Sign shops and event decorators keep asking us for full-colour murals printed straight onto a floor instead of on film. I want us to build a self-propelled UV inkjet floor printer. It drives itself over the floor and lays down a picture at least 2 m wide in one strip, and its wheels never cross fresh print. Coarse draft should reach 25 m² an hour. Think of 200 machines a year and a mid-priced professional tool: cost matters, but not before print quality.

It travels in an estate car, so packed no piece may be longer than 1.5 m, deeper than 600 mm or higher than 500 mm. At work it may take up 3.2 m from side to side. Keep the whole machine under 50 kg. Two people will pick it up fully assembled by its two ends, whatever the instructions say. Floors are indoor concrete, tile and wood, dusty, with falls up to 5 % and tile edges up to 3 mm. The print head is chosen: four colours, a 25.4 mm swath, 3 mm above the floor. Allow 1 kg of payload at the head. The 11.6 inch touch screen computer is chosen too; it has a VESA 75 pattern. Power is a 230 V socket at about 250 W, and a job must be able to run on for an hour after a mains failure. It needs an emergency stop, and it has to stop when it touches somebody's foot.

We're a small machine builder, mostly sheet metal and machining, and a few people assemble by hand. Tooling has to pay for itself at this volume, and our deburring drum takes nothing longer than 300 mm.

The designer's answer:

**1. What the floor and the users do to it**

I set a mass budget of 38 kg, but the pieces add up to nearer 42 kg, so I size with 42.
- Lifted by its ends, each end takes 206 N. A beam joint 0.74 m from the end sees 206 × 0.74 = 152 N m, before the outer part's own weight is taken off.
- A 5 % fall asks 412 N × 0.05 × 62.5 mm = 1.3 N m at the axle. A 3 mm tile edge under 125 mm wheels asks at most 412 N × 19.1 mm = 7.9 N m, with all the weight on the driven axle.
- The axles are 250 mm apart and the nozzles hang 160 mm ahead of the front one. A 3 mm edge under the front wheels lifts the nozzles 3 × 410/250 = 4.9 mm. Under the rear wheels it lowers them 1.9 mm.

**2. A short chassis behind a long beam**

The head prints in front and the machine backs away after each band, so no wheel meets fresh ink. A full-width frame with wheels at its ends would stand more firmly, but frame, axles and covers would all need joints to pack into 1.5 m. A beam no longer than the chassis needs no joints, but it can't print 2 m. So the chassis is 1084 mm over the wheels and the beam overhangs it.

With 7 kg of carriage, head and payload at the end of its travel, the tipping moment about the wheel is 7 × 0.73 = 5 kg m. The other 35 kg hold it with 35 × 0.52 = 18 kg m. Battery and power supply lie at the back of the tray against forward tipping. I estimate that the machine tips at 16 degrees; a 5 % fall is 3.

**3. A beam that parts twice**

The beam is a 30 x 60 mm extrusion in 6063, a 1160 mm middle and two 738 mm wings. One die serves all three. Two dowels with 0.02 mm play align each seam and a toggle latch closes its top.

Lifting by the ends opens the underside, so a 3 mm steel strap with four M6 screws ties it. Two screws at 7.5 kN each and a friction of 0.2 hold 3 kN. On a 61.5 mm lever that is 185 N m, against 152.

**4. Scanning across the seams**

One 15 mm profile rail, in three butted lengths, lies against a milled seat and ledge. A lead screw can't be parted. A rack can, but its motor would ride on the carriage. A 15 mm toothed belt passes the seams without a joint. Its idler slackens by about 7 mm, enough to draw a wing off its dowels, which stand out 6 mm, with the belt still clamped.

The 100 W servo gives 0.32 N m × 3 / 11.5 mm = 83 N, or 78 N after losses. About 40 N is needed at 3 m/s². The controller holds the carriage to 400 mm/s, head up or down. From there the 120 N peak stops 7 kg in 5 mm; from 800 mm/s it would take 19. The limit sensors trip 40 mm before the buffers.

**5. Holding 3 mm over an uneven floor**

A stepper and an 8 x 2 mm lead screw lift the head 120 mm and lower it 10 mm below printing height. That covers the 4.9 mm above. The screw gives about 300 N for some 35 N of head and payload, and it locks itself when power goes. Two ultrasonic sensors set the gap. The head plate runs 0.3 mm lower than the nozzles and takes any knock.

Switching strips on both flanks and pads on the side units stand at least 8 mm before the covers, but the strips only 5.35 mm before their own screw heads. From 400 mm/s the carriage needs about 5 mm to stop.

**6. Feeding straight**

Each axle is a 20 x 2 mm steel tube with C45 stubs, so left and right wheels turn together. A 1.2 N m closed-loop stepper, a 20:1 reducer and a 1:1 belt drive the front axle. The gearing could give 21 N m, but the 20 mm belt sets the limit: 6.7 N m steady and 10.7 N m peak. A 15 mm belt would stop at 8, and a 3 mm edge on a 5 % fall asks 9.2. A brake in the motor grips when its power goes. Printing always feeds the same way, which keeps the reducer's play on one side.

**7. Ink, cleaning and power**

Four 90 ml tanks ride on the carriage, because tanks on the chassis would send four long tubes through the cable chain. A cap, wiper, pump and waste jar under the left wing clean and park the head.

A 450 W supply feeds 24 V, backed by a 25.2 V, 20 Ah battery. The stop button, or the touch pad behind the rear wheels, has the controller brake the axes; 0.2 s later two relays in series cut drives and lamps. Logic and encoders stay on and keep the position.

**Making**

- Frame: 10 mm 6061 end plates, laser-cut and tapped, joined by sawn 6063 slot profile.
- Tray 2 mm, covers and touch rail 1.5 mm, in 5052: laser-cut, and most of them bent. Pieces too long for the drum get a 0.3 mm edge chamfer. The paint is masked at the earth studs, which it would insulate.
- Housing and guards in 1.2 mm steel, most of the head's covers in 1.2 mm stainless: laser-cut and bent, no tools.
- Beam: extruded, sawn, then milled only at the rail seat and ends.
- Wheels: turned 6061 hubs with a TPU tread moulded on, the one moulded piece.
- Pulley forks, belt clamp and bearing block: milled from 6061.
- Belt guard and chain anchor: sintered PA12, since their shapes would need moulds.

**Bought parts**

Rails and blocks, motors, drivers, reducer, belts and pulleys, lead screw, bearings, latches, cable chain, print head, dampers, firing board, lamps, sensors, screen, battery, supply, pump and cap.

**Cables and tubes**

- Power and data run through one chain, 15 x 30 mm inside, behind the beam's top.
- Servo and pump leads part at plugs by the left seam.
- Plugs of the same kind on the main board, not modelled yet, have to be keyed, so that none fits another's socket.
- Split glands in the deck pass the plugs of a finished harness.
- A cable tie through two vent slots, not in the model yet, has to hold the touch pad's lead to the back panel, clear of the turning rear axle.
- The ink tubes arch freely from tanks to head, long enough for the lift.

**Assembly and service**

1. Join tray, end plates, profiles and axles on a flat table.
2. Fit the feed drive, its belt, the bearing flanges and the wheels.
3. Fit the electrics, then nose, back panel, touch rail and deck.
4. Fit the middle beam, wings, latches and straps, then the rails.
5. Fit blocks, cleaning station, scan drive and belt.
6. Build carriage, lift, covers and chain, then hang on the finished head.
7. Fit the screen and hatch, test dry, then fill with ink.

The hatch opens the electrics. The feed belt comes out past the axle once the right front wheel and its bearing flange are off. To pack, park the carriage about 300 mm left of the middle, which draws the chain off the right wing.

**Check against the brief**

- Width 2 m: met. The lowered head travels 2300 mm. Each lamp trails the nozzles by 73 mm, which leaves 2.15 m fully cured.
- Draft 25 m²/h: to be tested. A band takes about 6.4 s at 400 mm/s: 2.15 × 0.0254 / 6.4 × 3600 = 31 m²/h.
- Wheels off fresh print: met. The band ends 85 mm ahead of the front treads, which back away.
- Packed pieces: met, 1336 mm with the straps left on, 554 mm deep, 422 mm high. The wings stay tied to the chassis by the belt, so all three are loaded together.
- 3.2 m at work: met, 2.77 m with the carriage at both ends of its travel.
- 50 kg: met by the sum of the pieces, 42 kg; to be weighed.
- Lifting by the ends: to be tested. The strap has a fifth in hand, and it rests on friction and tightening torque. If it slips, the screws meet the edges of their 6.2 mm holes and carry 152 / 0.0615 = 2.5 kN in shear; two M6 hold over 10 kN.
- Falls of 5 %: met, 1.3 of 6.7 N m. With the drives cut, the motor's detent and gear friction alone might let the machine roll. The brake holds 1 N m at the motor, and 1.3 / 20 = 0.07 is needed there.
- Tile edges of 3 mm: to be tested. The drive needs up to 7.9 N m on the level, and a 5 % fall adds 1.3. That makes 9.2 of its 10.7 N m. An edge under the head itself is higher than the 2.7 mm beneath the head plate, so the sensors must lift it in time. Backing up they can't: the lift plate's foot meets the edge 31 mm before the nearer sensor. A sensor behind the head has to be worked out, then tested.
- 3 mm gap along the whole beam: to be tested, since the wings sag under the carriage.
- 1 kg payload: met by lift and scan forces, 300 N for 35 and 78 N for 40.
- Dusty floors: not shown. A 3 mm edge asks a grip of 19.1 / 59.5 = 0.32 of the treads; to be tested in dust.
- Screen: met, its stand has the 75 x 75 mm holes.
- 250 W: missed by the ratings and while charging; the draw in printing is to be tested. All loads at their ratings make 355 W. Charging the battery takes the rest of the supply's 450 W. If printing draws as much, and the supply is 88 % efficient as I assume, would 355 / 0.88 = 403 W at the socket be acceptable, and 450 / 0.88 = 511 W while the battery charges? If not, charging has to be capped and the loads cut.
- One hour on battery: met with a new pack, 504 Wh × 0.88 / 355 W = 1.25 h, if the backup module is as efficient as the supply. Aged to 80 % it gives 1.0 h, so a larger pack or its exchange has to be settled.
- Emergency stop: provided. Stopping at a foot: partly missed. Held to 400 mm/s, the carriage needs 5 mm to stop. The strips' screw heads leave 5.35, too little to switch and give way in, so thicker strips or a lower speed must come first, then the test. The rear wheels reach 32 mm beyond the chassis, so a rail carries a 15 mm touch pad past them. Backing up at 98 mm/s, the machine needs under 2 mm to stop; how fast the pad switches is to be tested. So is whether it switches before the rail's free ends bend, which yield at about 26 N on the tip. Driving forward, the head's front and the front wheels lead without a touch strip. Backing up, so does the head's back, since the head stands beyond the chassis after each band. The cleaning station leads without one both ways. Where strips fit there, clear of the passing head, and how they are wired has to be worked out.
- Mid price: not costed, nor is whether the beam's die and the tread's mould pay off at 200 a year.

Weak spots still open: the lift driver's heat, the servo cable's grip and the print head's supply path all need checking before release. One more can hurt someone, so it must go: the idler's fork stands 10 mm off the beam's end, and a fingertip can reach the scan belt and its pulley through that gap. A cover that closes it and still lets the idler slacken has to be worked out.

**Not to be lifted or let loose yet**

The model that follows doesn't have the missing touch strips or the cover at the idler. Both hold up its release, and so do the open tests of lifting it by its ends and of stopping at a foot.

design.py (build123d, millimetres) builds the pieces and their assembly, and ends with product, the parts list, where each made piece names the folder of its shop programs. Part 1 of 5:

FILE: design.py
"""Self-propelled UV floor printer: wheeled chassis (feed), take-apart beam (scan) and head box (lift).

x runs along the beam, y back from the beam's front face, z up from the floor.
The pieces of carriage and head are built about the carriage's middle plane.
"""

import math
from functools import cache

from build123d import *


def pair(u, *vs):
    """Points left and right of the middle."""
    return [(s * u, v) for s in (-1, 1) for v in vs]


def grid(centre, across, along):
    """The four corners of a hole pattern."""
    return [(centre[0] + i * across / 2, centre[1] + j * along / 2) for i in (-1, 1) for j in (-1, 1)]


# Holes and sheet; sheet is bent to an inside radius of one thickness
EDGE_THREAD = {3: 10, 4: 13}  # depth of the holes that are tapped into a plate's edge
CLEAR = {3: 3.4, 4: 4.5, 5: 5.5, 6: 6.6}
CLINCH_HOLE = {3: 4.2, 4: 5.4}
THIN, COVER_T, TRAY_T = 1.2, 1.5, 2
SEAM_GAP = 0.2
EDGE_BREAK = 0.3  # chamfer on the open cut edges of pieces that are too long or too limp for the tumbler
LEAD_IN, BEARING_GRIP, SPIGOT_GRIP = 0.5, 0.01, 0.012

# Chassis
BODY_HALF, PLATE_T = 500, 10
INNER = BODY_HALF - PLATE_T
PANEL_HALF = INNER - 0.5
BODY_FRONT, BODY_BACK = 12, 322
BODY_BOTTOM, SKIRT_Z, NOSE_Z, SHOULDER_Z, DECK_Z = 35, 39, 126, 177, 197
NECK_Y, NOSE_TUCK = 43.5, 4
TRAY_Z, TRAY_RIM = BODY_BOTTOM + TRAY_T, 57
PANEL_SCREW_X = (-479, -160, 160, 479)
PANEL_SCREWS = [(x, 47) for x in PANEL_SCREW_X]
TRAY_TABS = ((68, 92), (200, 270))
TAB_SCREWS = [(y, 48) for y in (80, 215, 255)]
CELL, SEAT_CELLS = 20, 3  # 20 series T-slot profile
SEAT_BACK = BODY_FRONT + SEAT_CELLS * CELL
SEAT_CORES = [(BODY_FRONT + CELL * (k + 0.5), SHOULDER_Z + CELL / 2) for k in range(SEAT_CELLS)]
MEMBER_CORE = (BODY_BACK - COVER_T - CELL / 2, SHOULDER_Z - CELL / 2)
CORE_D, CORE_THREAD = 4.2, 14
SLOT_6 = dict(opening=6.2, lip=1.8, wide=11, depth=6, taper=2.7)
SLOT_8 = dict(opening=8.2, lip=2, wide=14, depth=8, taper=3)
DECK_HALF, DECK_FRONT = 474, SEAT_BACK + 0.5
DECK_SCREWS = pair(BODY_HALF - PLATE_T / 2, 100, 195, 290)
HATCH_HALF, HATCH_Y, HATCH_LAP = 457, (118, 300), (27, 12)
HATCH_SCREWS = pair(445, 134, 284)
GLANDS = dict(servo=(-420, 96), pump=(-378, 96), power=(-305, 96), data=(-262, 96), screen=(420, 96))
GLAND_THREAD, GLAND_H, GLAND_NUT_H = 10, 16, 6  # split glands, whose holes pass the plugs of the finished harness
GLAND_SIZES = {"Gland": (20, 26, 6, [at for name, at in GLANDS.items() if name != "pump"]), "Pump gland": (12, 17, 3, [GLANDS["pump"]])}  # thread, flats, cable, places
STOP_AT, STOP_HOLE = (95, 190), 22.3  # 22 mm stop button on the hatch, beside the screen
FRONT_SCREW_AT = (-302, SHOULDER_Z + CELL / 2)

# Back panel
INLET_AT, INLET_CUT, INLET_PITCH = (-420, 115), (28, 48), 40  # IEC 60320 C14 with switch and fuse
SWITCH_AT, SWITCH_BODY, SWITCH_PITCH, SWITCH_T = (-150, 118), (37, 44, 45), 56, 2.5  # main switch
FAN_AT, FAN_SIZE, FAN_PITCH = (-300, 115), 60, 50
VENT_AT, VENT_COUNT, VENT_PITCH, VENT_SLOT = (80, 115), 12, 9, (50, 4)
EARTH_AT, DECK_EARTH_AT, LUG = (-462, 140), (-400, 185.5), (16, 0.8)
TRAY_EARTHS = [(-472, 140 - 16 * k) for k in range(4)]  # a stud for each wire: from the inlet, to supply, back panel and deck
LOCK_WASHER_T, LUG_Z = 0.5, 3.7
INLET_SCREWS = [(INLET_AT[0] + s * INLET_PITCH / 2, INLET_AT[1]) for s in (-1, 1)]
SWITCH_SCREWS = [(SWITCH_AT[0], SWITCH_AT[1] + s * SWITCH_PITCH / 2) for s in (-1, 1)]
FAN_SCREWS = grid(FAN_AT, FAN_PITCH, FAN_PITCH)

# Wheels and axles; a wheel's z runs outward from the end plate
WHEEL_D, WHEEL_W, WHEEL_GAP = 125, 36, 6
AXLE_Y, AXLE_Z = (42, 292), WHEEL_D / 2
RIM_D, DISH_D, DISH_TAPER, WEB = 110, 98, 3, (14, 28)
TREAD_EDGE, TREAD_GROOVE = 3, (2, 0.6)
AXLE_D, JOURNAL_D, WHEEL_SEAT_D = 17, 15, 14.97
AXLE_HALF, AXLE_THREAD = BODY_HALF + WEB[1] - 0.5, 18
TUBE_HALF, TUBE_D, TUBE_WALL, SPIGOT_D, SPIGOT_L, CROSS_PIN_D = 448, 20, 2, 16.3, 30, 5
CROSS_PIN_Z = TUBE_HALF - SPIGOT_L / 2
KEY_W, KEY_SINK, KEY_ROOM = 5, 3, 2.3  # DIN 6885 key
WHEEL_KEY_L, PULLEY_KEY_L = 14, 20
WASHER_D, WASHER_T, WHEEL_SPACER_D = 26, 4, 19
BEARINGS = {"6902": (15, 19.2, 28, 7), "F688": (8, 10.6, 16, 5), "625": (5, 8.5, 16, 5), "F625": (5, 8.5, 16, 5)}  # bore, inner ring, outside, width
BEARING_RIMS = {"F688": (18, 1.1), "F625": (18, 1)}  # diameter and width of the flange
AXLE_PASS_D, BEARING_PASS_D, RIM_ROOM_D = 24, 13, 19
FLANGE_D, FLANGE_T, FLANGE_BORE, FLANGE_PILOT = 55, 4, 34, (33.7, 8)  # bearing flange
AXLE_FLOAT, AXLE_SEAT_PLAY, BEARING_COVER_T = 1, 0.01, 1.5  # the left bearings slide in their seats; the right ones are held between a ring and a cover
FLANGE_HOLES = grid((0, 0), 32, 32)
AXLE_FLANGE_SCREWS = [(y + u, AXLE_Z + v) for y in AXLE_Y for u, v in FLANGE_HOLES]

# Touch rail: carries a switch pad past the rear wheels, at the height of a foot
TOUCH_Y, TOUCH_Z, TOUCH_HALF = AXLE_Y[1] + WHEEL_D / 2 + 2.5, (14, 33, 36, 55), BODY_HALF + WHEEL_GAP + WHEEL_W  # heights: pad's bottom and top, web, foot's top
TOUCH_PAD_Y, TOUCH_LEAD, TOUCH_BUSH_D = (TOUCH_Y + COVER_T, TOUCH_Y + COVER_T + 15), (STOP_AT[0] + 6, 66), 8

# Feed drive: 57 mm stepper, 20:1 reducer and 295-5M belt
FEED_AT, FEED_BELT_X, FEED_RATIO = (126, 87), 462, 20
FEED_PLATE_T, FEED_SPACER_L, FEED_SPACER_D, FEED_SPACER_THREAD = 6, 42, 10, 16
FEED_FACE = INNER - FEED_SPACER_L - FEED_PLATE_T
FEED_POSTS, FEED_PLATE_SIZE, FEED_SLOT = grid(FEED_AT, 52, 76), (74, 94), 11
NEMA23_PITCH, NEMA23_PILOT = 47.14, 38.1
REDUCER_L, REDUCER_SHAFT, REDUCER_KEY = 65, 14, (27, 24)  # the key's middle and length
REDUCER_HOLES = grid((0, 0), NEMA23_PITCH, NEMA23_PITCH)
REDUCER_SCREWS = grid(FEED_AT, NEMA23_PITCH, NEMA23_PITCH)

# Units on the tray
SUPPLY_AT, SUPPLY_SIZE, SUPPLY_PITCH = (-340, 215), (225, 124, 35), (150, 50)
CHARGER_AT, CHARGER_SIZE = (-150, 225), (110, 80, 35)
DRIVER_AT, DRIVER_SIZE = dict(scan=(-370, 110), feed=(110, 110)), (104, 75, 34)
EAR, EAR_T = 14, 2
BATTERY_AT, BATTERY_SIZE = (120, 217), (250, 115, 70)
STRAP_W, STRAP_FOOT, STRAP_PLAY, STRAP_GAP, STRAP_TAB, FOAM_SIZE = 80, 22, 1, 4, (120, 32), (20, 70, 6)
MAIN_BOARD_AT, MAIN_BOARD_SIZE, BOARD_T, BOARD_INSET, BOARD_R, STANDOFF_L = (-122, 124), (200, 96), 1.6, 5, 2, 8
SUPPLY_SCREWS = grid(SUPPLY_AT, *SUPPLY_PITCH)
UNIT_SCREWS = [(at[0] + s * (size[0] + EAR) / 2, at[1]) for at, size in ((CHARGER_AT, CHARGER_SIZE), *((at, DRIVER_SIZE) for at in DRIVER_AT.values())) for s in (-1, 1)]
STRAP_SCREWS = grid(BATTERY_AT, BATTERY_SIZE[0] + STRAP_FOOT + 6, STRAP_W - 24)
MAIN_PLUGS = dict(supply=(-80, 40), stop=(6, 41), fan=(18, 41), pump=(46, 41), screen=(70, 41),
                  scan_power=(-78, -40), feed_power=(-50, -40), chain_power=(-14, -40), chain_data=(14, -40), scan_signal=(48, -40), feed_signal=(74, -41))
MAIN_BOARD_HOLES = [p for u in (MAIN_BOARD_SIZE[0] / 2 - BOARD_INSET, 32) for p in grid((0, 0), 2 * u, MAIN_BOARD_SIZE[1] - 2 * BOARD_INSET)]
MAIN_BOARD_SCREWS = [(MAIN_BOARD_AT[0] + u, MAIN_BOARD_AT[1] + v) for u, v in MAIN_BOARD_HOLES]

# Touch screen, 11.6 inch
SCREEN_AT, SCREEN_TILT = (291, 235, 257), 40
SCREEN_SIZE, DISPLAY_SIZE, DISPLAY_T, DISPLAY_ROOM = (276, 172, 12), (257, 144), 1, 1.2
VESA_HOLES = grid((0, 0), 75, 75)  # VESA 75
STAND_HALF, STAND_SLOPE, STAND_FOOT = 55, 96, 20
STAND_SCREWS = grid((SCREEN_AT[0], 240), 2 * STAND_HALF + STAND_FOOT + 2, 50)
SCREEN_PLANE = Plane(SCREEN_AT, (1, 0, 0), (0, -math.sin(math.radians(SCREEN_TILT)), math.cos(math.radians(SCREEN_TILT))))

# Beam: 30 x 60 profile in three lengths
BEAM_W, BEAM_H, BEAM_WALL = 30, 60, 2
BEAM_TOP, BEAM_MID = DECK_Z + BEAM_H, BEAM_W / 2
LOW_SLOT_Z, HIGH_SLOT_Z = DECK_Z + 15, DECK_Z + 45
SEAM_X, BEAM_END = 580, 1318
BELT_WAY = (19.5, 18)  # depth and height of the open channel for the belt's return, behind its front run
PORT_AT, PORT_CORE, PORT_THREAD, END_SCREW_AT = (BEAM_MID, LOW_SLOT_Z), 5, 18, (25, DECK_Z + 4)
DOWELS = {6: (PORT_AT, 20), 4: ((BEAM_W - 4.2, BEAM_TOP - 4.2), 16)}  # diameter: place, length
DOWEL_PLAY, DOWEL_PROUD = 0.02, 6
RAIL_W, RAIL_H, RAIL_Z, RAIL_PITCH, RAIL_BORE, RAIL_THREAD = 15, 15, LOW_SLOT_Z, 60, (7.5, 5.3), 9.5  # HG15 rail
LEDGE_W, LEDGE_Z, RAIL_SEAT_W = 2, RAIL_Z - RAIL_W / 2, 16  # each length of rail lies against one milled seat and ledge
MIDDLE_HOLES = [RAIL_PITCH * (k - 9.5) for k in range(20)]
WING_HOLES = [MIDDLE_HOLES[-1] + RAIL_PITCH * k for k in range(1, 13)]
BRACKET_X, BRACKET_W, BRACKET_T, BRACKET_LEGS = 470, 40, 5, (40, BEAM_H)
BRACKET_FEET = [(s * 11, SEAT_CORES[-1][0]) for s in (-1, 1)]
PAD_L, PAD_T, PAD_SCREWS = 88, 5, dict(latch=(42, 78), keeper=(18, 78))  # from the seam
LATCH_FROM_SEAM, LATCH_REACH, LATCH_PITCH = 20, 76, 18
SPLICE_X, SPLICE_T, SPLICE_REACH = (BODY_HALF + 2, SEAM_X + PAD_L), 3, 44  # a steel strap under each seam
SPLICE_ROWS, SPLICE_HOLE, SPLICE_THREAD = (7, 18.5), 6.2, 13  # the rear row
SPLICE_HOLES = [(SEAM_X + way * SPLICE_REACH, y) for way in (-1, 1) for y in SPLICE_ROWS]
SEAM_PLUGS, SERVO_PLUG_D = {"Servo plug": (43, 222), "Pump plug": (39, HIGH_SLOT_Z)}, 18
STOP_T, STOP_Y, STOP_Z, BUFFER_AT, BUFFER_H = 8, (-15, BEAM_W), (192, 217.5), (-9.5, 199), 6
FLAG_X, FLAG_W, FLAG_LEGS, FLAG_HOLES = 1287, 46, (10, 24), pair(12, BEAM_MID)  # a limit sensor meets its flag 40 before the buffer

# Capping and wiping station under the left end of the beam
PARK_X, STATION_Z, ARM_Y, ARM_FOOT_Z = -1245, 30, (-4, 46), (22, 50)
STATION_FRONT, STATION_RIGHT, STATION_WAIST = -156, -1195, (-1254, -80, -30)  # the floor narrows to this x between these two y
STATION_SCREWS = [(y, 42) for y in (-135, -60, 21)]
CAP_LIP, CAP_H, CAP_BASE, CAP_BARB, STATION_EAR = (44, 40), 24, (50, 62, 3), (28, 9), 26
WIPER_X, WIPER_BLADE, WIPER_HOLDER = 41, (1.5, 40, 28), (8, 18)  # from the middle of the cap
BOTTLE_AT, BOTTLE_D, BOTTLE_H = (-1284, sum(ARM_Y) / 2), 50, 60
JAR_RING_Z, JAR_RING_W, JAR_SCREWS = 68, 62, [(BOTTLE_AT[1] + s * 15, 83) for s in (-1, 1)]
PUMP_AT, PUMP_PITCH, PUMP_MOTOR_L, PUMP_BARB = (BOTTLE_AT[1], 158), 48, 42, (22, 14)
PUMP_SCREWS = [(PUMP_AT[0], PUMP_AT[1] + s * PUMP_PITCH / 2) for s in (-1, 1)]

# Scan drive: 3M belt, 15 wide, on 24 teeth
BELT_Y, BELT_Z, BELT_W, BELT_T = -7, 237, 15, 1.3
PULLEYS = dict(  # teeth, pitch, belt width, flange, hub diameter, hub length
    feed=(24, 5, 20, 44, 30, 7.5), scan=(24, 3, BELT_W, 26, 18, 7.5), big=(60, 2, 6, 42, 25, 8), small=(20, 2, 6, 17, 17, 8))
PITCH_LINE = {5: 0.57, 3: 0.38, 2: 0.25}
TIP_R = {name: teeth * pitch / (2 * math.pi) - PITCH_LINE[pitch] for name, (teeth, pitch, *_) in PULLEYS.items()}
FORK_STAND_OFF, FORK_AXIS, FORK_L = dict(drive=4.5, idler=10), 10.5, 24.5  # slackened, the idler gives enough belt to draw a wing off its dowels
FORK_ROOT = {kind: BEAM_END + gap for kind, gap in FORK_STAND_OFF.items()}
PULLEY_X, IDLER_X, PULLEY_Y = FORK_ROOT["drive"] + FORK_AXIS, FORK_ROOT["idler"] + FORK_AXIS, BELT_Y + TIP_R["scan"]
PULLEY_HALF, SHIM_T, FLAT = BELT_W / 2 + 2, 1, 0.5
FORK_GAP_Z = BELT_Z - PULLEY_HALF - SHIM_T  # the two forks and all that they carry
FORK_Y, FORK_WEB_Y, FORK_TAIL_T, FORK_TAIL_L, FORK_RELIEF_R = -8, 20, 9, 52, 6.5
FORK_SCREW_X = (BEAM_END - 14, BEAM_END - 40)
TENSION_AT, TENSION_L, KEY_HOLE_D = (28, 234), 25, 4  # bears on the beam's end, where a web meets the rear wall
FORKS = dict(idler=(5, BELT_Z + PULLEY_HALF + SHIM_T), drive=(7, 255))  # arm, top of the gap
DRIVE_TOP, DRIVE_RIM = FORKS["drive"][1] + FORKS["drive"][0], BEARING_RIMS["F688"][1]
SERVO_PLATE_T, SERVO_CENTRES, SERVO_PCD, SERVO_PILOT, SERVO_SLOT = 4, 68.8, 46, 30, 3  # 40 mm servo, 220-2GT belt
SERVO_AT = (-PULLEY_X, PULLEY_Y + SERVO_CENTRES)
SERVO_HOLES = grid((0, 0), SERVO_PCD / math.sqrt(2), SERVO_PCD / math.sqrt(2))
SERVO_SCREWS = [(SERVO_AT[0] + u, SERVO_AT[1] + v) for u, v in SERVO_HOLES]
SERVO_PLATE_SCREWS = [(-PULLEY_X + s * 6, 30) for s in (-1, 1)]
STAGE_Z, SHAFT_TOP, SHAFT_HEAD = 272.5, 286, (10, 2)
PULLEY_COVER_Y, PULLEY_COVER_H, PULLEY_COVER_SCREWS = (-11, 33), 30, [(26, BELT_Z + s * 10) for s in (-1, 1)]
GUARD_R, GUARD_BACK, GUARD_TOP, GUARD_WALL, GUARD_LUG = 23.5, 100, 290, 1.6, 12
GUARD_SCREWS = [(-PULLEY_X + s * 12, GUARD_BACK + GUARD_LUG / 2) for s in (-1, 1)]

# Cable chain, 15 x 30 inside
CHAIN_Y, CHAIN_H, CHAIN_R, CHAIN_PITCH, CHAIN_WALL = (38, 78), 20, 38, 21, (5, 2.5)
CHAIN_MID, CHAIN_Z = sum(CHAIN_Y) / 2, BEAM_TOP + COVER_T
CHAIN_TOP = CHAIN_Z + CHAIN_H + 2 * CHAIN_R
LOOP_X, LOW_LINKS, HIGH_LINKS = 1139, 62, 9
CHAIN_START, CHAIN_END = LOOP_X - LOW_LINKS * CHAIN_PITCH, LOOP_X - HIGH_LINKS * CHAIN_PITCH
REST_X, GUIDE_X = (46, 282, 470, 842, 1060), (46, 282, 842)
GUIDE_W, GUIDE_TOP, GUIDE_FRONT, GUIDE_PLAY, GUIDE_HOLES = 40, 277, 2, 2, pair(11, BEAM_MID)
ANCHOR_X, ANCHOR_WALL, ANCHOR_TOP, ANCHOR_LUG = (-192, -133), 4, 281, 5
ANCHOR_SCREWS = [(x, HIGH_SLOT_Z) for x in (ANCHOR_X[0] + 10, ANCHOR_X[1] - 10)]
CHAIN_FOOT_SCREWS, CHAIN_HEAD_SCREWS = ([(x + CHAIN_PITCH / 2, y) for y in (CHAIN_Y[0] + 3, CHAIN_Y[1] - 3)] for x in (CHAIN_START, CHAIN_END))

# Carriage
CARRIAGE_X, SCAN_HALF, LIFT_STROKE, LIFT_DIP = 919, 1250, 120, 10  # the head goes 10 below its printing height, for hollows in the floor and steps under a wheel
BLOCK_X, BLOCK_L, BLOCK_W, BLOCK_H, BLOCK_PITCH = 31.3, 61.4, 34, 28, 26  # HGH15CA block
NIPPLE, NIPPLE_NOTCH = (5.3, 8), 12  # each block's grease nipple looks outward: its length, and its axis under the block's top
BLOCK_SCREWS = [p for s in (-1, 1) for p in grid((s * BLOCK_X, RAIL_Z), BLOCK_PITCH, BLOCK_PITCH)]
CARRIAGE_T, CARRIAGE_HALF, CARRIAGE_WAIST, CARRIAGE_Z = 6, 62.5, (42, 158), (96, 301)  # plate and shelf
CARRIAGE_BACK, CARRIAGE_FACE = -BLOCK_H, -BLOCK_H - CARRIAGE_T
CARRIAGE_MID, SHELF_Z = CARRIAGE_BACK - CARRIAGE_T / 2, CARRIAGE_Z[1] + CARRIAGE_T
SHELF_SCREWS = [(x, CARRIAGE_MID) for x in (-52, -16, 16, 52)]
CLAMP_HALF, CLAMP_Z, CLAMP_T, CLAMP_GROOVE = 27, (BELT_Z - BELT_W / 2, 255), 3, (2, 1.2)
CLAMP_SCREWS = [(x, 250) for x in (-19, -8, 8, 19)]
LIMIT_AT, LIMIT_L, LIMIT_GAP, TOP_SENSOR_AT, TOP_SENSOR_GAP = pair(54, 251), 38, 2, (-35, -50), 0.5  # M8 x 1 sensors
LIMIT_NOSE = -THIN - LIMIT_GAP
LIFT_RAIL_Z, LIFT_RAIL, LIFT_RAIL_PITCH, LIFT_RAIL_BORE = (103, 298), (12, 8), 25, (6, 4.5)  # MGN12 rail
LIFT_RAIL_SCREWS = pair(BLOCK_X, *(LIFT_RAIL_Z[0] + 10 + LIFT_RAIL_PITCH * k for k in range(8)))
LIFT_BLOCK_Z, LIFT_BLOCK, LIFT_BLOCK_PITCH = 153, (45.4, 27, 13), 20  # MGN12H block
LIFT_BLOCK_SCREWS = [p for s in (-1, 1) for p in grid((s * BLOCK_X, LIFT_BLOCK_Z), LIFT_BLOCK_PITCH, LIFT_BLOCK_PITCH)]
SCREW_Y, SCREW_D, SCREW_LEAD, SCREW_Z = -57, 8, 2, (100, 282.5)  # Tr8 x 2 lead screw with its motor, bearings and nut
NEMA17_PITCH, NEMA17_PILOT = 31, 22
LIFT_MOTOR_SCREWS = grid((0, SCREW_Y), NEMA17_PITCH, NEMA17_PITCH)
THRUST_HALF, THRUST_FRONT, THRUST_Z, THRUST_SINK = 15, -69, (254, 267), 2
THRUST_SCREWS = pair(9, sum(THRUST_Z) / 2)
THRUST_ENDS = (THRUST_Z[0] + THRUST_SINK - BEARING_RIMS["F625"][1], THRUST_Z[1] + BEARING_RIMS["F625"][1])  # outer faces of the two bearings
COUPLING, COUPLING_Z, COUPLING_BORES = (19, 25), 275, {4: 4.5, 5: 20.5}  # bore: height of its set screw
NUT_BLOCK_Z = (THRUST_Z[0] - LIFT_STROKE - 12, THRUST_Z[0] - LIFT_STROKE)
NUT_BLOCK_Y, NUT_BLOCK_HALF, NUT_WING = (-68, -38), 15, (30, 10)
NUT_BODY, NUT_BORE, NUT_FLANGE, NUT_SCREWS = (10.2, 11), 10.3, (24, 12, 3.5), pair(8.5, SCREW_Y)
NUT_BLOCK_SCREWS = pair(23, sum(NUT_BLOCK_Z) / 2)
STOP_PIN = (8, 16)
STOP_PIN_AT = (0, NUT_BLOCK_Z[0] - LIFT_DIP - STOP_PIN[0] / 2)

# Blue housing, board box, tanks and laser
HOUSING_HALF, HOUSING_Y, HOUSING_Z, HOUSING_LEG_Z = CARRIAGE_HALF + THIN, (-80.5, -17), (218, CHAIN_TOP + THIN), 162
HOUSING_SCREWS = [(CARRIAGE_MID, z) for z in (170, 188, 285)]
BUTTON_AT, BUTTON_D, PORT_HOLES, PORT_D, LASER_WAY = (-54, 247), 10, [(-44, 232), (28, 232)], 7, (-30, 330)
WINDOW, LAMP_SLOT, GROMMET_T = ((-8, 247), (28, 14)), ((29, 336), (14, 26)), 1
BOX_LEFT, BOX_BACK, BOX_OPEN_Y = -38, 84, CHAIN_Y[0] - 3
BOX_SCREW_Z = SHELF_Z - CARRIAGE_T / 2
BOX_SIDE_SCREWS, BOX_BACK_SCREWS = [(y, BOX_SCREW_Z) for y in (-5, 70)], [(x, BOX_SCREW_Z) for x in (-20, 45)]
CARRIAGE_BOARD_AT, CARRIAGE_BOARD_SIZE, BOARD_SPACER = (19, 35), (80, 92), (6, 5)
CARRIAGE_PLUGS = dict(switches=(-19, -39), lift=(0, -39), panel=(18, -39), left=(-23, -29), head=(0, -29), right=(23, -29), power=(-28, 16), data=(-27, 30))
CARRIAGE_BOARD_HOLES, CARRIAGE_BOARD_SCREWS = (grid(at, *(v - 2 * BOARD_INSET for v in CARRIAGE_BOARD_SIZE)) for at in ((0, 0), CARRIAGE_BOARD_AT))
SHELF_WINDOW, SHELF_WAYS, BUSH_D = (CARRIAGE_BOARD_AT, (50, 60)), pair(50, -64), 13
TOP_LATCH_AT, TOP_LATCH_SCALE = (46, -7), 0.65
HOLDER_LEFT, HOLDER_Y, HOLDER_TOP, HOLDER_SCREWS = -88, (-15, 115), 368, [(-29, y) for y in (5, 65)]
TANK_SIZE, TANK_BAYS, TANK_SUMP = (44, 25, 105), 5, (-12, 8)
BAY_FILLER = (36, 38, 36)  # foam in the fifth bay presses the tanks against the front wall
TANK_X = HOLDER_LEFT + 3 + TANK_SIZE[0] / 2
TANK_Y = [HOLDER_Y[0] + THIN + TANK_SIZE[1] * (k + 0.5) for k in range(TANK_BAYS)]
TANK_Z, TANK_OUTLET, TANK_NECK_X, TANK_NECK_D, LEVEL_SLOT = SHELF_Z + THIN, 54, 11, 6, (38, 6)
INKS = ("Yellow", "Cyan", "Magenta", "Black")
LASER_Y, LASER_BRACKET_T, LASER_BRACKET_Z, LASER_BRACKET_X = -41, 2, (146, 168, 195), (-101, -86)
LASER_CLAMP, LASER_D, LASER_AT = (24, 17, 22), 12, (-89, 157)

# Head
LIFT_BACK, LIFT_T = CARRIAGE_FACE - LIFT_BLOCK[2], 5  # lift plate
LIFT_FACE, LIFT_HALF, LIFT_TOP, LIFT_NOTCH = LIFT_BACK - LIFT_T, 47, 176, (17, 108)
TOP_SENSOR_Z = LIFT_TOP + LIFT_STROKE + TOP_SENSOR_GAP
HEAD_HALF, HEAD_BACK, HEAD_FRONT, TOE_FRONT = 61, -85, -153, -179
HEAD_SKIRT_Z, TOE_Z, HEAD_TOP, HEAD_BACK_TOP, BACK_FLANGE = 6.5, 72, 183, 217, 16
NOZZLE_GAP, NOZZLE_RECESS, HEAD_PLATE_T, HEAD_SCREW_Z = 3, 0.3, 12, 11  # the head plate runs lower than the nozzles and takes any knock
HEAD_PLATE_Z = (NOZZLE_GAP - NOZZLE_RECESS, NOZZLE_GAP - NOZZLE_RECESS + HEAD_PLATE_T)
FOOT_SCREWS = [(x, sum(HEAD_PLATE_Z) / 2) for x in (-40, -18, 18, 40)]
TOE_SCREWS, TOE_SIDE_SCREW, HEAD_SIDE_SCREW = pair(40, HEAD_SCREW_Z), (-165, HEAD_SCREW_Z), (-120, HEAD_SCREW_Z)
NOZZLE_Y, NOZZLE_BLOCK, PRINT_HEAD = -118, (48, 44), (72, 58, 23)
NOZZLE_ROWS, SWATH = (-12, -4, 4, 12), 25.4  # the lamps' windows cover the swath and 11 more on its printed side
CAP_AT, WIPER_AT = (PARK_X, NOZZLE_Y), (PARK_X + WIPER_X, NOZZLE_Y)
CAP_HOLES, WIPER_HOLES = [(s * 19, s * STATION_EAR) for s in (-1, 1)], [(0, s * STATION_EAR) for s in (-1, 1)]
CAP_SCREWS = [(at[0] + u, at[1] + v) for at, points in ((CAP_AT, CAP_HOLES), (WIPER_AT, WIPER_HOLES)) for u, v in points]
PRINT_HEAD_SCREWS = [(-31, NOZZLE_Y - 18), (-31, NOZZLE_Y + 18), (31, NOZZLE_Y)]
SKEW_X, SKEW_L, SKEW_WAY = (-16, 16), 12, 20
DAMPER_X, DAMPER_SIZE = (-21, -7, 7, 21), (12, 32, 55)
DAMPER_Z = HEAD_PLATE_Z[1] + PRINT_HEAD[2]
HEAD_BOARD_AT, HEAD_BOARD_SIZE = (0, 160), (92, 84)
HEAD_BOARD_SCREWS = grid(HEAD_BOARD_AT, *(v - 2 * BOARD_INSET for v in HEAD_BOARD_SIZE))
FLANGE_SCREWS = [(HEAD_BACK - 7, z) for z in (82, 126)]
LAMP_W, LAMP_Y, LAMP_Z, LAMP_FAN_H = 25, (-144, -102), (25, 160), 7
LAMP_SCREWS = [(-126, 88), (-111, 88), (-123, 148)]
LAMP_COVER_Z = (77, 165)
HOODS = {  # side: inner face, outer face, front, back, bottom, top, back of the inner wall
    -1: (HEAD_HALF, 100, -100, -60, 71, 141, HEAD_BACK - 1), 1: (HEAD_HALF + LAMP_W + THIN, 123, LAMP_Y[0] - THIN, -105, 68, 112, -103)}
HOOD_SCREWS = {-1: FLANGE_SCREWS, 1: LAMP_SCREWS[:2]}
SENSOR_AT, SENSOR_D, SENSOR_L, SENSOR_PROUD, RING_NUT = {-1: (-78, -78), 1: (105, -123)}, 18, 62, 10, (23, 4)  # M18 x 1 barrel
LEFT_BUMPER, BUMPER_EAR = ((LAMP_Y[0], -62), (LAMP_Z[0], 68)), ((-133, -104), 95)  # its y and z; the ear's y and top
RIGHT_BUMPER, BUMPER_LEG, BUMPER_SCREWS = (93, 119, 12, 101), 44, [(106, 94), (106, 76)]  # inner edge, outer face, bottom, top

STRIP_Y, STRIP_Z, STRIP_T, STRIP_FOOT = (TOE_FRONT - 1, HEAD_BACK), (HEAD_PLATE_Z[0], 2 * HEAD_SCREW_Z - HEAD_PLATE_Z[0]), 8, 1
PADS = {  # the face that it is stuck to, its thickness outward, its y and z
    "Hood pad": (-HOODS[-1][1], -10, HOODS[-1][2:4], (HOODS[-1][4], HOODS[-1][5] - 2 * THIN)),
    "Left pad": (-HEAD_HALF - LAMP_W - THIN, -10, *LEFT_BUMPER),
    "Right pad": (RIGHT_BUMPER[1], 14, (-146, -100), (RIGHT_BUMPER[2], 64))}
INLINE_RUNS = {"Lamp plug": [(102, -124, 224), (141, -124, 168)], "Lead plug": [(34, -163, 180), (-28, -163, 118)],
               "Sensor plug": [(112, -128, 159), (154, -128, 141)], "Splitter": [(-25, -116, 256), (-28, -116, 174)]}
SPLITTER_L, SPLITTER_BRANCH = 66, (16, 48)  # the branch's place below the middle, and its length


# Planes and features

def side(x):
    """Sketches in y and z, facing right."""
    return Plane.YZ.offset(x)


def front(y):
    """Sketches in x and z, facing forward."""
    return Plane.XZ.offset(-y)


def level(z):
    """Sketches in x and y, facing up."""
    return Plane.XY.offset(z)


def on(plane, points, way=1):
    """Places on a plane, facing along its normal or against it."""
    return [plane.location * Pos(*p) * Rot(0 if way > 0 else 180, 0, 0) for p in points]


def outline(plane, corners):
    """A polygon; a corner's third number is its radius."""
    with BuildSketch(plane) as sketch:
        Polygon(*(c[:2] for c in corners), align=None)
        for u, v, *radius in corners:
            if radius:
                fillet(sketch.vertices().sort_by_distance((u, v, 0))[0], *radius)
    return sketch.sketch


def rectangle(plane, us, vs, radius=None):
    """A rectangle between two pairs of limits."""
    return outline(plane, [(us[i], vs[j], *([radius] if radius else [])) for i, j in ((0, 0), (1, 0), (1, 1), (0, 1))])


def window(plane, centre, size, radius=None):
    """A rectangle about its middle."""
    return rectangle(plane, *((c - s / 2, c + s / 2) for c, s in zip(centre, size)), radius)


def slots(plane, points, length, width, angle=0):
    """Slots with round ends."""
    with BuildSketch(plane) as sketch:
        with Locations(*points):
            SlotOverall(length, width, rotation=angle)
    return sketch.sketch


def bent(plane, path, t, hand=1):
    """The section of a sheet bent along a path; the metal lies left of the path, or right for hand = -1."""
    points = [Vector(*p) for p in path]
    ways = [(b - a).normalized() for a, b in zip(points, points[1:])]
    near, far = [], []
    for point, a, b in zip(points, ways[:1] + ways, ways + ways[-1:]):
        other = point + Vector(-a.Y - b.Y, a.X + b.X) * (hand * t / (1 + a.dot(b)))
        turn = hand * a.cross(b).Z
        radii = ([2 * t], [t]) if turn > 1e-6 else ([t], [2 * t]) if turn < -1e-6 else ([], [])
        near.append((point.X, point.Y, *radii[0]))
        far.append((other.X, other.Y, *radii[1]))
    return outline(plane, near + far[::-1])


def slab(xs, ys, zs, mode=Mode.ADD):
    """A block between three pairs of limits."""
    with Locations(tuple(sum(r) / 2 for r in (xs, ys, zs))):
        Box(*(abs(r[1] - r[0]) for r in (xs, ys, zs)), mode=mode)


def rods(plane, points, d, length, mode=Mode.ADD):
    """Cylinders that stand on a plane; a negative length goes behind it."""
    with Locations(*on(plane.offset(length / 2), points)):
        Cylinder(d / 2, abs(length), mode=mode)


def holes(plane, points, d, depth):
    """Holes from a face."""
    with Locations(*on(plane, points)):
        Hole(d / 2, depth)


def seat(plane, point, d, depth, way=1, grip=BEARING_GRIP):
    """A bearing seat with its lead-in."""
    with Locations(*on(plane, [point], way)):
        CounterSinkHole((d - grip) / 2, d / 2 + LEAD_IN, depth, 90)


def turned(profile, mode=Mode.ADD):
    """A profile of radii and heights, revolved about z."""
    revolve(outline(Plane.XZ, profile), Axis.Z, mode=mode)


def hexagon(plane, flats):
    with BuildSketch(plane) as sketch:
        RegularPolygon(flats / 2, 6, major_radius=False)
    return sketch.sketch


ORIGIN = [(0, 0)]
CUT = Mode.SUBTRACT


# Standard parts

COARSE = {3: 0.5, 4: 0.7, 5: 0.8, 6: 1}
CAP_HEADS = {3: (5.5, 3, 2.5), 4: (7, 4, 3), 5: (8.5, 5, 4), 6: (10, 6, 5)}  # head, height, key
BUTTON_HEADS = {3: (5.7, 1.65, 2), 4: (7.6, 2.2, 2.5), 5: (9.5, 2.75, 3), 6: (10.5, 3.3, 4)}
NUTS = {"ISO4032 M4": (4, 7, 3.2), "ISO4035 M8x1": (8, 13, 4), "ISO10511 M4": (4, 7, 3.2), "ISO10511 M5": (5, 8, 4.7)}  # thread, flats, height
LOCK_COLLARS = {4: (6.6, 5.6, 5), 5: (7.5, 6.4, 6.2)}  # foot, top, whole height
WASHERS = {3: (3.2, 7, 0.5), 5: (5.3, 10, 1)}
CLINCH_NUTS = {3: (6.3, 1.5), 4: (7.9, 2)}


@cache
def make_standard(name):
    """A screw, nut, pin or the like, by its standard name."""
    kind, size = name.split()
    d, length, *_ = *(float(v) for v in size.lstrip("M").split("x")), 0
    r, lead = d / 2, 0.12 * d
    shank = [(0, -length), (r - lead, -length), (r, lead - length), (r, 0)]
    with BuildPart() as part:
        if kind == "ISO4762":
            head, high, key = CAP_HEADS[d]
            turned(shank + [(head / 2, 0), (head / 2, 0.9 * high), (head / 2 - 0.1 * high, high), (0, high)])
            extrude(hexagon(level(high), key), -0.55 * high, mode=CUT)
        elif kind == "ISO7380":
            head, high, key = BUTTON_HEADS[d]
            turned(shank + [(head / 2, 0), (head / 2, 0.15 * high), (0.45 * head, 0.45 * high), (0.36 * head, 0.76 * high), (0.23 * head, high), (0, high)])
            extrude(hexagon(level(high), key), -0.6 * high, mode=CUT)
        elif kind == "ISO4026":
            turned(shank + [(0, 0)])
            extrude(hexagon(level(0), r), -0.39 * length, mode=CUT)
        elif kind == "ISO2338":
            turned([(0, 0), (0.8 * r, 0), (r, 0.1 * d), (r, length - 0.1 * d), (0.8 * r, length), (0, length)])
        elif kind == "ISO8752":
            turned([(0.6 * r, 0), (0.8 * r, 0), (r, 0.2 * d), (r, length - 0.2 * d), (0.8 * r, length), (0.6 * r, length)])
            slab((0, r), (-0.2, 0.2), (0, length), CUT)
        elif kind == "ISO7089":
            add(make_ring(*WASHERS[d]))
        elif name in NUTS:
            _, flats, high = NUTS[name]
            extrude(hexagon(level(0), flats), high)
            corner = 0.6 * flats
            turned([(r, 0), (flats / 2, 0), (corner, 0.06 * flats), (corner, high - 0.06 * flats), (flats / 2, high), (r, high)], Mode.INTERSECT)
            if kind == "ISO10511":
                foot, top, whole = LOCK_COLLARS[d]
                turned([(r, high), (foot / 2, high), (top / 2, whole), (r, whole)])
        elif kind == "CLINCH":
            body, high = CLINCH_NUTS[d]
            turned([(r, -0.9), (CLINCH_HOLE[d] / 2, -0.9), (CLINCH_HOLE[d] / 2, 0), (body / 2, 0), (body / 2, high), (r, high)])
        elif kind == "STANDOFF":
            turned([(r, 0), (CLINCH_HOLE[d] / 2, 0), (CLINCH_HOLE[d] / 2, length), (r, length)])
        elif kind == "FOOT":
            turned([(0, 0), (r, 0), (0.84 * r, -length), (0, -length)])
        elif kind == "DIN6799":
            turned([(r, 0), (4.5, 0), (4.5, 0.7), (r, 0.7)])
            extrude(outline(level(0), [(0, -0.85 * r), (5, -1.2 * r), (5, 1.2 * r), (0, 0.85 * r)]), 0.7, mode=CUT)
    return part.part


@cache
def make_ring(bore, outside, high):
    """A shim, spacer or washer."""
    with BuildPart() as part:
        Cylinder(outside / 2, high, align=(Align.CENTER, Align.CENTER, Align.MIN))
        Hole(bore / 2)
    return part.part


def make_inner_ring(size):
    bore, inner, _, width = BEARINGS[size]
    return make_ring(bore, inner, width)


@cache
def make_outer_ring(size):
    """With its balls and its two recessed seals; a flange lies on z = 0."""
    _, inner, outside, width = BEARINGS[size]
    a, b, c = inner / 2 + 0.03, outside / 2 - 1.6, outside / 2
    with BuildPart() as part:
        turned([(a, 0.3), (b, 0.3), (b, 0), (c - 0.3, 0), (c, 0.3), (c, width - 0.3), (c - 0.3, width), (b, width), (b, width - 0.3), (a, width - 0.3)])
        if size in BEARING_RIMS:
            rim, wide = BEARING_RIMS[size]
            turned([(b, 0), (rim / 2, 0), (rim / 2, wide), (b, wide)])
    return part.part


@cache
def make_slot_nut(series):
    """An M5 sliding nut; the origin lies in the profile's face."""
    slot, length = (SLOT_8, 16) if series == 8 else (SLOT_6, 10)
    half, low = slot["wide"] / 2 - 0.5, slot["depth"] - 0.8
    with BuildPart() as part:
        corners = [(half, -slot["lip"]), (half, slot["taper"] - slot["depth"] + 0.2), (half - slot["taper"] + 1, -low)]
        extrude(outline(side(0), corners + [(-u, v) for u, v in corners[::-1]]), length / 2, both=True)
        Hole(2.5)
    return part.part


def pulley_half(kind):
    return PULLEYS[kind][2] / 2 + (2 if PULLEYS[kind][1] > 2 else 1.5)


def set_screw_z(kind):
    return pulley_half(kind) + PULLEYS[kind][5] / 2


@cache
def make_pulley(kind, bore, hub=True, keyed=False):
    """A flanged timing pulley about the middle of its belt, with a set screw toward +x."""
    teeth, pitch, _, flange, hub_d, hub_l = PULLEYS[kind]
    half = pulley_half(kind)
    with BuildPart() as part:
        with BuildSketch():
            Circle(TIP_R[kind])
            with PolarLocations(TIP_R[kind] - 0.08 * pitch, teeth):
                Circle(0.3 * pitch, mode=CUT)
        extrude(amount=half, both=True)
        rods(level(-half), ORIGIN, flange, 1)
        rods(level(half), ORIGIN, flange, -1)
        if hub:
            rods(level(half), ORIGIN, hub_d, hub_l)
            rods(side(0), [(0, set_screw_z(kind))], 4, hub_d / 2, CUT)
            Hole(bore / 2)
        else:
            Hole(BEARING_PASS_D / 2)
            for s in (-1, 1):
                holes(level(s * half), ORIGIN, bore - BEARING_GRIP, BEARINGS["625"][3])
        if keyed:
            slab((0, bore / 2 + KEY_ROOM), (-KEY_W / 2, KEY_W / 2), (-half, half + hub_l), CUT)
    return part.part


def belt_loop(centres, radii):
    """The outline round two pulleys, the first at the origin and the second along +x."""
    angle = math.acos((radii[0] - radii[1]) / centres)
    (ax, ay), (bx, by) = ((x + r * math.cos(angle), r * math.sin(angle)) for x, r in zip((0, centres), radii))
    with BuildSketch() as sketch:
        with BuildLine():
            ThreePointArc((ax, ay), (-radii[0], 0), (ax, -ay))
            Line((ax, -ay), (bx, -by))
            ThreePointArc((bx, -by), (centres + radii[1], 0), (bx, by))
            Line((bx, by), (ax, ay))
        make_face()
    return sketch.sketch


def make_belt(first, second, centres, back):
    radii = TIP_R[first], TIP_R[second]
    with BuildPart() as part:
        extrude(belt_loop(centres, [r + back for r in radii]), PULLEYS[first][2] / 2, both=True)
        extrude(belt_loop(centres, radii), PULLEYS[first][2] / 2, both=True, mode=CUT)
    return part.part


MOTORS = dict(  # frame, length, pilot, pilot height, shaft, shaft length, cap over encoder and brake
    feed=(57, 76, NEMA23_PILOT, 1.6, 8, 21, 60), scan=(40, 62, SERVO_PILOT, 2.5, 8, 25, 30), lift=(42, 40, NEMA17_PILOT, 2, 5, 24, 0))
MOTOR_HOLES = dict(feed=REDUCER_HOLES, scan=SERVO_HOLES, lift=grid((0, 0), NEMA17_PITCH, NEMA17_PITCH))
MOTOR_CORNERS, NEMA17_THREAD = dict(feed=16, scan=12.5, lift=6), 4.5
MOTOR_CAP = 7


def make_motor(kind):
    """A motor's case: flange on z = 0, stack, end cap, encoder and plug."""
    frame, length, pilot, pilot_h, shaft, _, encoder = MOTORS[kind]
    with BuildPart() as part:
        extrude(window(level(0), (0, 0), (frame, frame), 3), -MOTOR_CAP)
        for z, high, width in ((-MOTOR_CAP, length - 2 * MOTOR_CAP, frame - 1), (MOTOR_CAP - length, MOTOR_CAP + encoder, frame)):
            with BuildSketch(level(z)) as stack:
                Rectangle(width, width)
                chamfer(stack.vertices(), MOTOR_CORNERS[kind])
            extrude(amount=-high)
        rods(level(0), ORIGIN, pilot, pilot_h)
        slab((-7, 7), (frame / 2 - 1, frame / 2 + 6), (1 - length - encoder, 11 - length - encoder))
        rods(level(-MOTOR_CAP), ORIGIN, 0.6 * frame, 2 * MOTOR_CAP - length, CUT)
        rods(level(pilot_h), ORIGIN, shaft + 0.06, 2 - length - pilot_h, CUT)
        holes(level(0), MOTOR_HOLES[kind], *((3, NEMA17_THREAD) if kind == "lift" else (CLEAR[4], MOTOR_CAP)))
    return part.part


def make_rotor(kind):
    frame, length, _, _, shaft, shaft_l, _ = MOTORS[kind]
    with BuildPart() as part:
        rods(level(shaft_l), ORIGIN, shaft, 3 - length - shaft_l)
        rods(level(-MOTOR_CAP - 0.1), ORIGIN, 0.6 * frame - 0.6, 2 * MOTOR_CAP - length + 0.2)
        if kind == "scan":
            slab((shaft / 2 - FLAT, shaft), (-shaft, shaft), (shaft_l - 12, shaft_l), CUT)
    return part.part


REDUCER_ROOMS = dict(carrier=(40, -40, -15), input=(20, -62, -42))  # diameter, from, to
REDUCER_THREAD, INPUT_SCREW_Z = 10, -54


def make_reducer():
    with BuildPart() as part:
        extrude(window(level(0), (0, 0), (60, 60), 4), -14)
        rods(level(0), ORIGIN, 57, -REDUCER_L)
        extrude(window(level(-REDUCER_L), (0, 0), (57, 57), 4), 16)
        rods(level(0), ORIGIN, NEMA23_PILOT, 2)
        holes(level(-REDUCER_L), ORIGIN, NEMA23_PILOT, 1.8)
        for d, low, high in REDUCER_ROOMS.values():
            rods(level(low), ORIGIN, d, high - low, CUT)
        holes(level(0), ORIGIN, REDUCER_SHAFT + 0.06, 20)
        Hole(MOTORS["feed"][4] / 2 + 0.05)
        rods(side(0), [(0, INPUT_SCREW_Z)], 7, REDUCER_L, CUT)
        holes(level(0), REDUCER_HOLES, 5, REDUCER_THREAD)
        holes(level(-REDUCER_L), REDUCER_HOLES, 4, REDUCER_THREAD)
    return part.part


def make_reducer_output():
    """With the key that it is sold with."""
    d, low, high = REDUCER_ROOMS["carrier"]
    with BuildPart() as part:
        rods(level(low + 0.1), ORIGIN, d - 0.4, high - low - 0.2)
        rods(level(high - 1), ORIGIN, REDUCER_SHAFT, 41 - high)
        extrude(slots(side(REDUCER_SHAFT / 2 - KEY_SINK), [(0, REDUCER_KEY[0])], REDUCER_KEY[1], KEY_W, 90), KEY_W)
    return part.part


def make_reducer_input():
    d, low, high = REDUCER_ROOMS["input"]
    shaft, shaft_l = MOTORS["feed"][4:6]
    with BuildPart() as part:
        rods(level(low + 0.1), ORIGIN, d - 0.1, high - low - 0.2)
        rods(level(high - 1), ORIGIN, shaft, 2.8)
        holes(level(-REDUCER_L), ORIGIN, shaft, shaft_l + 0.5)
        rods(side(0), [(0, INPUT_SCREW_Z)], 4, d, CUT)
    return part.part


def rail_section(plane, width, high, play=0):
    """A profile rail with a ball groove in each flank; it stands on v = 0."""
    half, groove = width / 2 + play, 0.12 * width
    flank = [(half, 0), (half, 0.42 * high - play), (half - groove, 0.42 * high + groove - play), (half - groove, 0.6 * high - play), (half, 0.6 * high + groove - play), (half, high + play)]
    return outline(plane, flank + [(-u, v) for u, v in flank[::-1]])


@cache
def make_rail(start, end, places, width, high, screw, bore):
    """A rail along x that stands on z = 0."""
    with BuildPart() as part:
        extrude(rail_section(side(start), width, high), end - start)
        with Locations(*[(x, 0, high) for x in places]):
            CounterBoreHole(CLEAR[screw] / 2, bore[0] / 2, bore[1], high)
    return part.part


BLOCK_THREAD = {4: 5, 3: 3.5}


@cache
def make_block(length, width, high, rail, pitch, screw, nipple=None):
    """A ball block with its two end seals, and a grease nipple toward +x."""
    under = 4.3 if screw == 4 else 3
    with BuildPart() as part:
        slab((-0.33 * length, 0.33 * length), (-width / 2, width / 2), (under, high))
        slab((-length / 2, length / 2), (0.4 - width / 2, width / 2 - 0.4), (under, high - 0.6))
        extrude(rail_section(side(0), *rail, 0.02), length, both=True, mode=CUT)
        holes(level(high), grid((0, 0), pitch, pitch), screw, BLOCK_THREAD[screw])
        if nipple:
            axis = (0, high - nipple[1])
            extrude(hexagon(side(length / 2).shift_origin((length / 2, *axis)), 6), 2)
            rods(side(length / 2), [axis], 4, nipple[0])
    return part.part


@cache
def make_key(length):
    with BuildPart() as part:
        extrude(slots(level(0), ORIGIN, length, KEY_W), KEY_W)
    return part.part


@cache
def make_latch(k, screw):
    far = (LATCH_REACH - 10) * k
    with BuildPart() as part:
        extrude(window(level(0), (0, 0), (28 * k, 27 * k), 2), 1.5)
        extrude(outline(front(0), [(-12 * k, 1), (12 * k, 1), (12 * k, 11 * k), (4 * k, 17 * k), (-8 * k, 17 * k), (-12 * k, 12 * k)]), 4 * k, both=True)
        slab((-34 * k, -10 * k), (-3 * k, 3 * k), (9 * k, 11 * k))
        rods(side(10 * k), [(0, 8 * k)], 5 * k, 30 * k)
        extrude(hexagon(side(20 * k).shift_origin((20 * k, 0, 8 * k)), 8 * k), 4 * k)
        extrude(rectangle(level(6.5 * k), (38 * k, far + 3 * k), (-8 * k, 8 * k), 6 * k), 3 * k)
        extrude(rectangle(level(6 * k), (41 * k, far), (-5 * k, 5 * k), 2 * k), 4 * k, mode=CUT)
        holes(level(0), [(0, s * k * LATCH_PITCH / 2) for s in (-1, 1)], CLEAR[screw], 1.5)
    return part.part


@cache
def make_latch_grip(k):
    with BuildPart() as part:
        extrude(outline(front(0), [(-13 * k, 6 * k), (-13 * k, 15 * k), (-30 * k, 13 * k), (-39 * k, 18 * k), (-42 * k, 14 * k), (-32 * k, 6 * k)]), 7 * k, both=True)
        slab((-34 * k, -10 * k), (-3 * k, 3 * k), (9 * k, 11 * k), CUT)
    return part.part


@cache
def make_keeper(k, screw):
    far = (LATCH_REACH - 10) * k
    with BuildPart() as part:
        extrude(rectangle(level(0), (far - 2 * k, (LATCH_REACH + 6) * k), (-13.5 * k, 13.5 * k), 1), 1.5)
        extrude(outline(front(0), [(far - 2 * k, 1), (far, 1), (far, 10 * k), (far + 3 * k, 10 * k), (far + 3 * k, 12 * k), (far - 2 * k, 12 * k)]), 3 * k, both=True)
        holes(level(0), [(LATCH_REACH * k, s * k * LATCH_PITCH / 2) for s in (-1, 1)], CLEAR[screw], 1.5)
    return part.part


@cache
def make_barrel_sensor(d, length):
    """A threaded sensor that looks down from z = 0, with its cable sleeve."""
    with BuildPart() as part:
        turned([(0, 0), (d / 2 - 0.5, 0), (d / 2, 0.5), (d / 2, length), (2.5, length), (2.2, length + 5), (0, length + 5)])
    return part.part

@cache
def make_lug():
    """A ring terminal with its crimp barrel toward +x."""
    length, thick = LUG
    with BuildPart() as part:
        rods(level(0), ORIGIN, 8, thick)
        slab((0, length - 8), (-2, 2), (0, thick))
        rods(side(length), [(0, thick / 2)], 4.5, -9)
        Hole(2.15)
    return part.part


@cache
def make_bush(d=BUSH_D, thick=CARRIAGE_T):
    r = d / 2
    with BuildPart() as part:
        turned([(r - 1.5, -thick), (r, -thick), (r, 0), (r + 1, 0), (r + 1, 1), (r - 1.5, 1, 0.8)])
    return part.part


@cache
def make_gland(name):
    """Two halves close round a slit insert; the thread points down."""
    d, across, lead, _ = GLAND_SIZES[name]
    with BuildPart() as part:
        extrude(hexagon(level(0), across), GLAND_H)
        rods(level(0), ORIGIN, d, -GLAND_THREAD)
        holes(level(-GLAND_THREAD), ORIGIN, d - 5, GLAND_THREAD)
        Hole(lead / 2 + 0.2)
    return part.part


def make_gland_nut(name):
    d, across, *_ = GLAND_SIZES[name]
    return make_ring_nut(d, across + 1, GLAND_NUT_H)


def make_lamp_plug():
    """Plug and socket as mated, with the latch between them."""
    with BuildPart() as part:
        extrude(window(level(0), (0, 0), (10, 7), 1), 17, both=True)
        extrude(window(level(-2), (0, 0), (13, 9), 1), 12)
        slab((-2, 2), (0, 6.5), (-8, 6))
        Hole(1.9)
    return part.part


def make_round_plug(d, length, lead):
    """Plug and socket as mated, each with a tapered sleeve on its lead."""
    r, end, bore = d / 2, length / 2, lead / 2 + 0.4
    half = [(bore, end), (bore + 1.3, end), (r, end / 2), (r, 0.3)]
    with BuildPart() as part:
        turned([(u, -v) for u, v in half] + [(r - 0.5, 0)] + half[::-1])
    return part.part


def make_plug_clip():
    """It holds the half of the servo's plug that stays with the middle beam"""
    start, wide = 4, 14
    with BuildPart() as part:
        rods(level(start), ORIGIN, SERVO_PLUG_D + 3, wide)
        slab((BEAM_W - SEAM_PLUGS["Servo plug"][0], 0), (-5, 5), (start, start + wide))
        rods(level(start), ORIGIN, SERVO_PLUG_D, wide, CUT)
        slab((0, SERVO_PLUG_D), (-7, 7), (start, start + wide), CUT)
    return part.part


def make_splitter():
    """A moulded tee, with a plug on its stem and on its branch."""
    (drop, reach), end = SPLITTER_BRANCH, SPLITTER_L / 2
    with BuildPart() as part:
        turned([(0, -end), (3, -end), (5, 12 - end), (5, -2), (6.5, -2), (6.5, end - 1), (5.5, end), (0, end)])
        rods(side(0), [(0, drop)], 10, -reach / 2)
        rods(side(0), [(0, drop)], 7.5, -reach)
    return part.part


@cache
def make_ring_nut(d, outside, high):
    with BuildPart() as part:
        with BuildSketch():
            Circle(outside / 2)
            with PolarLocations(outside / 2, 12):
                Circle(0.7, mode=CUT)
            Circle(d / 2, mode=CUT)
        extrude(amount=high)
    return part.part


# Chassis

def make_end_plate(s):
    """Carries two bearing flanges, the cross members, the tray and the deck; the right one the feed drive too."""
    outer = side(s * BODY_HALF)
    with BuildPart() as part:
        extrude(outline(outer, [(BODY_FRONT, BODY_BOTTOM, 4), (BODY_BACK, BODY_BOTTOM, 4), (BODY_BACK, SHOULDER_Z), (SEAT_BACK, SHOULDER_Z), (SEAT_BACK, DECK_Z), (BODY_FRONT, DECK_Z),
                                (BODY_FRONT, SHOULDER_Z), (NECK_Y, SHOULDER_Z, 2), (NECK_Y, NOSE_Z, 2), (BODY_FRONT, NOSE_Z, 3)]), -s * PLATE_T)
        holes(outer, [(y, AXLE_Z) for y in AXLE_Y], FLANGE_BORE, PLATE_T)
        holes(outer, [*SEAT_CORES, MEMBER_CORE, *(FEED_POSTS if s > 0 else [])], CLEAR[5], PLATE_T)
        holes(outer, TAB_SCREWS + AXLE_FLANGE_SCREWS, 4, PLATE_T)
        holes(level(SHOULDER_Z), [p for p in DECK_SCREWS if p[0] * s > 0], 4, EDGE_THREAD[4])
    return part.part


def make_left_end_plate():
    return make_end_plate(-1)


def make_right_end_plate():
    return make_end_plate(1)


def t_slot(opening, lip, wide, depth, taper):
    """A T-slot that opens toward +v."""
    flank = [(opening / 2, 1), (opening / 2, -lip), (wide / 2, -lip), (wide / 2, taper - depth), (wide / 2 - taper, -depth)]
    return flank + [(-u, v) for u, v in flank[::-1]]


def frame_section(plane, cores):
    """A 20 series profile, one cell about each core."""
    (first, z), (last, _), half = cores[0], cores[-1], CELL / 2
    void = [(2.8, 8.2), (2.8, 6), (6, 2.8), (6, -2.8), (2.8, -6), (2.8, -8.2)]
    with BuildSketch(plane) as sketch:
        with Locations(((first + last) / 2, z)):
            RectangleRounded(len(cores) * CELL, CELL, 1)
        with Locations(*cores):
            Circle(CORE_D / 2, mode=CUT)
        with Locations(*[Location((y, z + s * half), 90 - 90 * s) for y, _ in cores for s in (-1, 1)], Location((first - half, z), 90), Location((last + half, z), -90)):
            Polygon(*t_slot(**SLOT_6), align=None, mode=CUT)
        for y, _ in cores[1:]:
            with Locations((y - half, z)):
                Polygon(*void, *[(-u, v) for u, v in void[::-1]], align=None, mode=CUT)
    return sketch.sketch


def make_cross_member(cores):
    with BuildPart() as part:
        extrude(frame_section(side(0), cores), INNER, both=True)
        for s in (-1, 1):
            holes(side(s * INNER), cores, 5, CORE_THREAD)
    return part.part


def make_beam_seat():
    return make_cross_member(SEAT_CORES)


def make_rear_member():
    return make_cross_member([MEMBER_CORE])


def make_tray():
    """The floor of the chassis, with rims for nose and back panel and tabs for the end plates."""
    fore, aft = BODY_FRONT + COVER_T, BODY_BACK - COVER_T
    with BuildPart() as part:
        extrude(bent(side(0), [(fore, TRAY_RIM), (fore, BODY_BOTTOM), (aft, BODY_BOTTOM), (aft, TRAY_RIM)], TRAY_T), INNER - 2 * TRAY_T, both=True)
        for start, end in TRAY_TABS:
            extrude(bent(front(end), [(-INNER, TRAY_RIM), (-INNER, BODY_BOTTOM), (INNER, BODY_BOTTOM), (INNER, TRAY_RIM)], TRAY_T), end - start)
        for y in (fore, aft):
            holes(front(y), PANEL_SCREWS, CLINCH_HOLE[4], TRAY_T)
        for s in (-1, 1):
            holes(side(s * INNER), TAB_SCREWS, CLEAR[4], TRAY_T)
        holes(level(TRAY_Z), UNIT_SCREWS + STRAP_SCREWS, CLINCH_HOLE[4], TRAY_T)
        holes(level(TRAY_Z), SUPPLY_SCREWS + TRAY_EARTHS, CLEAR[4], TRAY_T)
        holes(level(TRAY_Z), MAIN_BOARD_SCREWS, CLINCH_HOLE[3], TRAY_T)
    return part.part


def make_nose():
    """The stepped front cover; its top edge tucks into a slot of the beam seat."""
    with BuildPart() as part:
        extrude(bent(side(0), [(BODY_FRONT, SKIRT_Z), (BODY_FRONT, NOSE_Z), (NECK_Y, NOSE_Z), (NECK_Y, SHOULDER_Z + NOSE_TUCK)], COVER_T, -1), PANEL_HALF, both=True)
        holes(front(BODY_FRONT), PANEL_SCREWS, CLEAR[4], COVER_T)
    return part.part
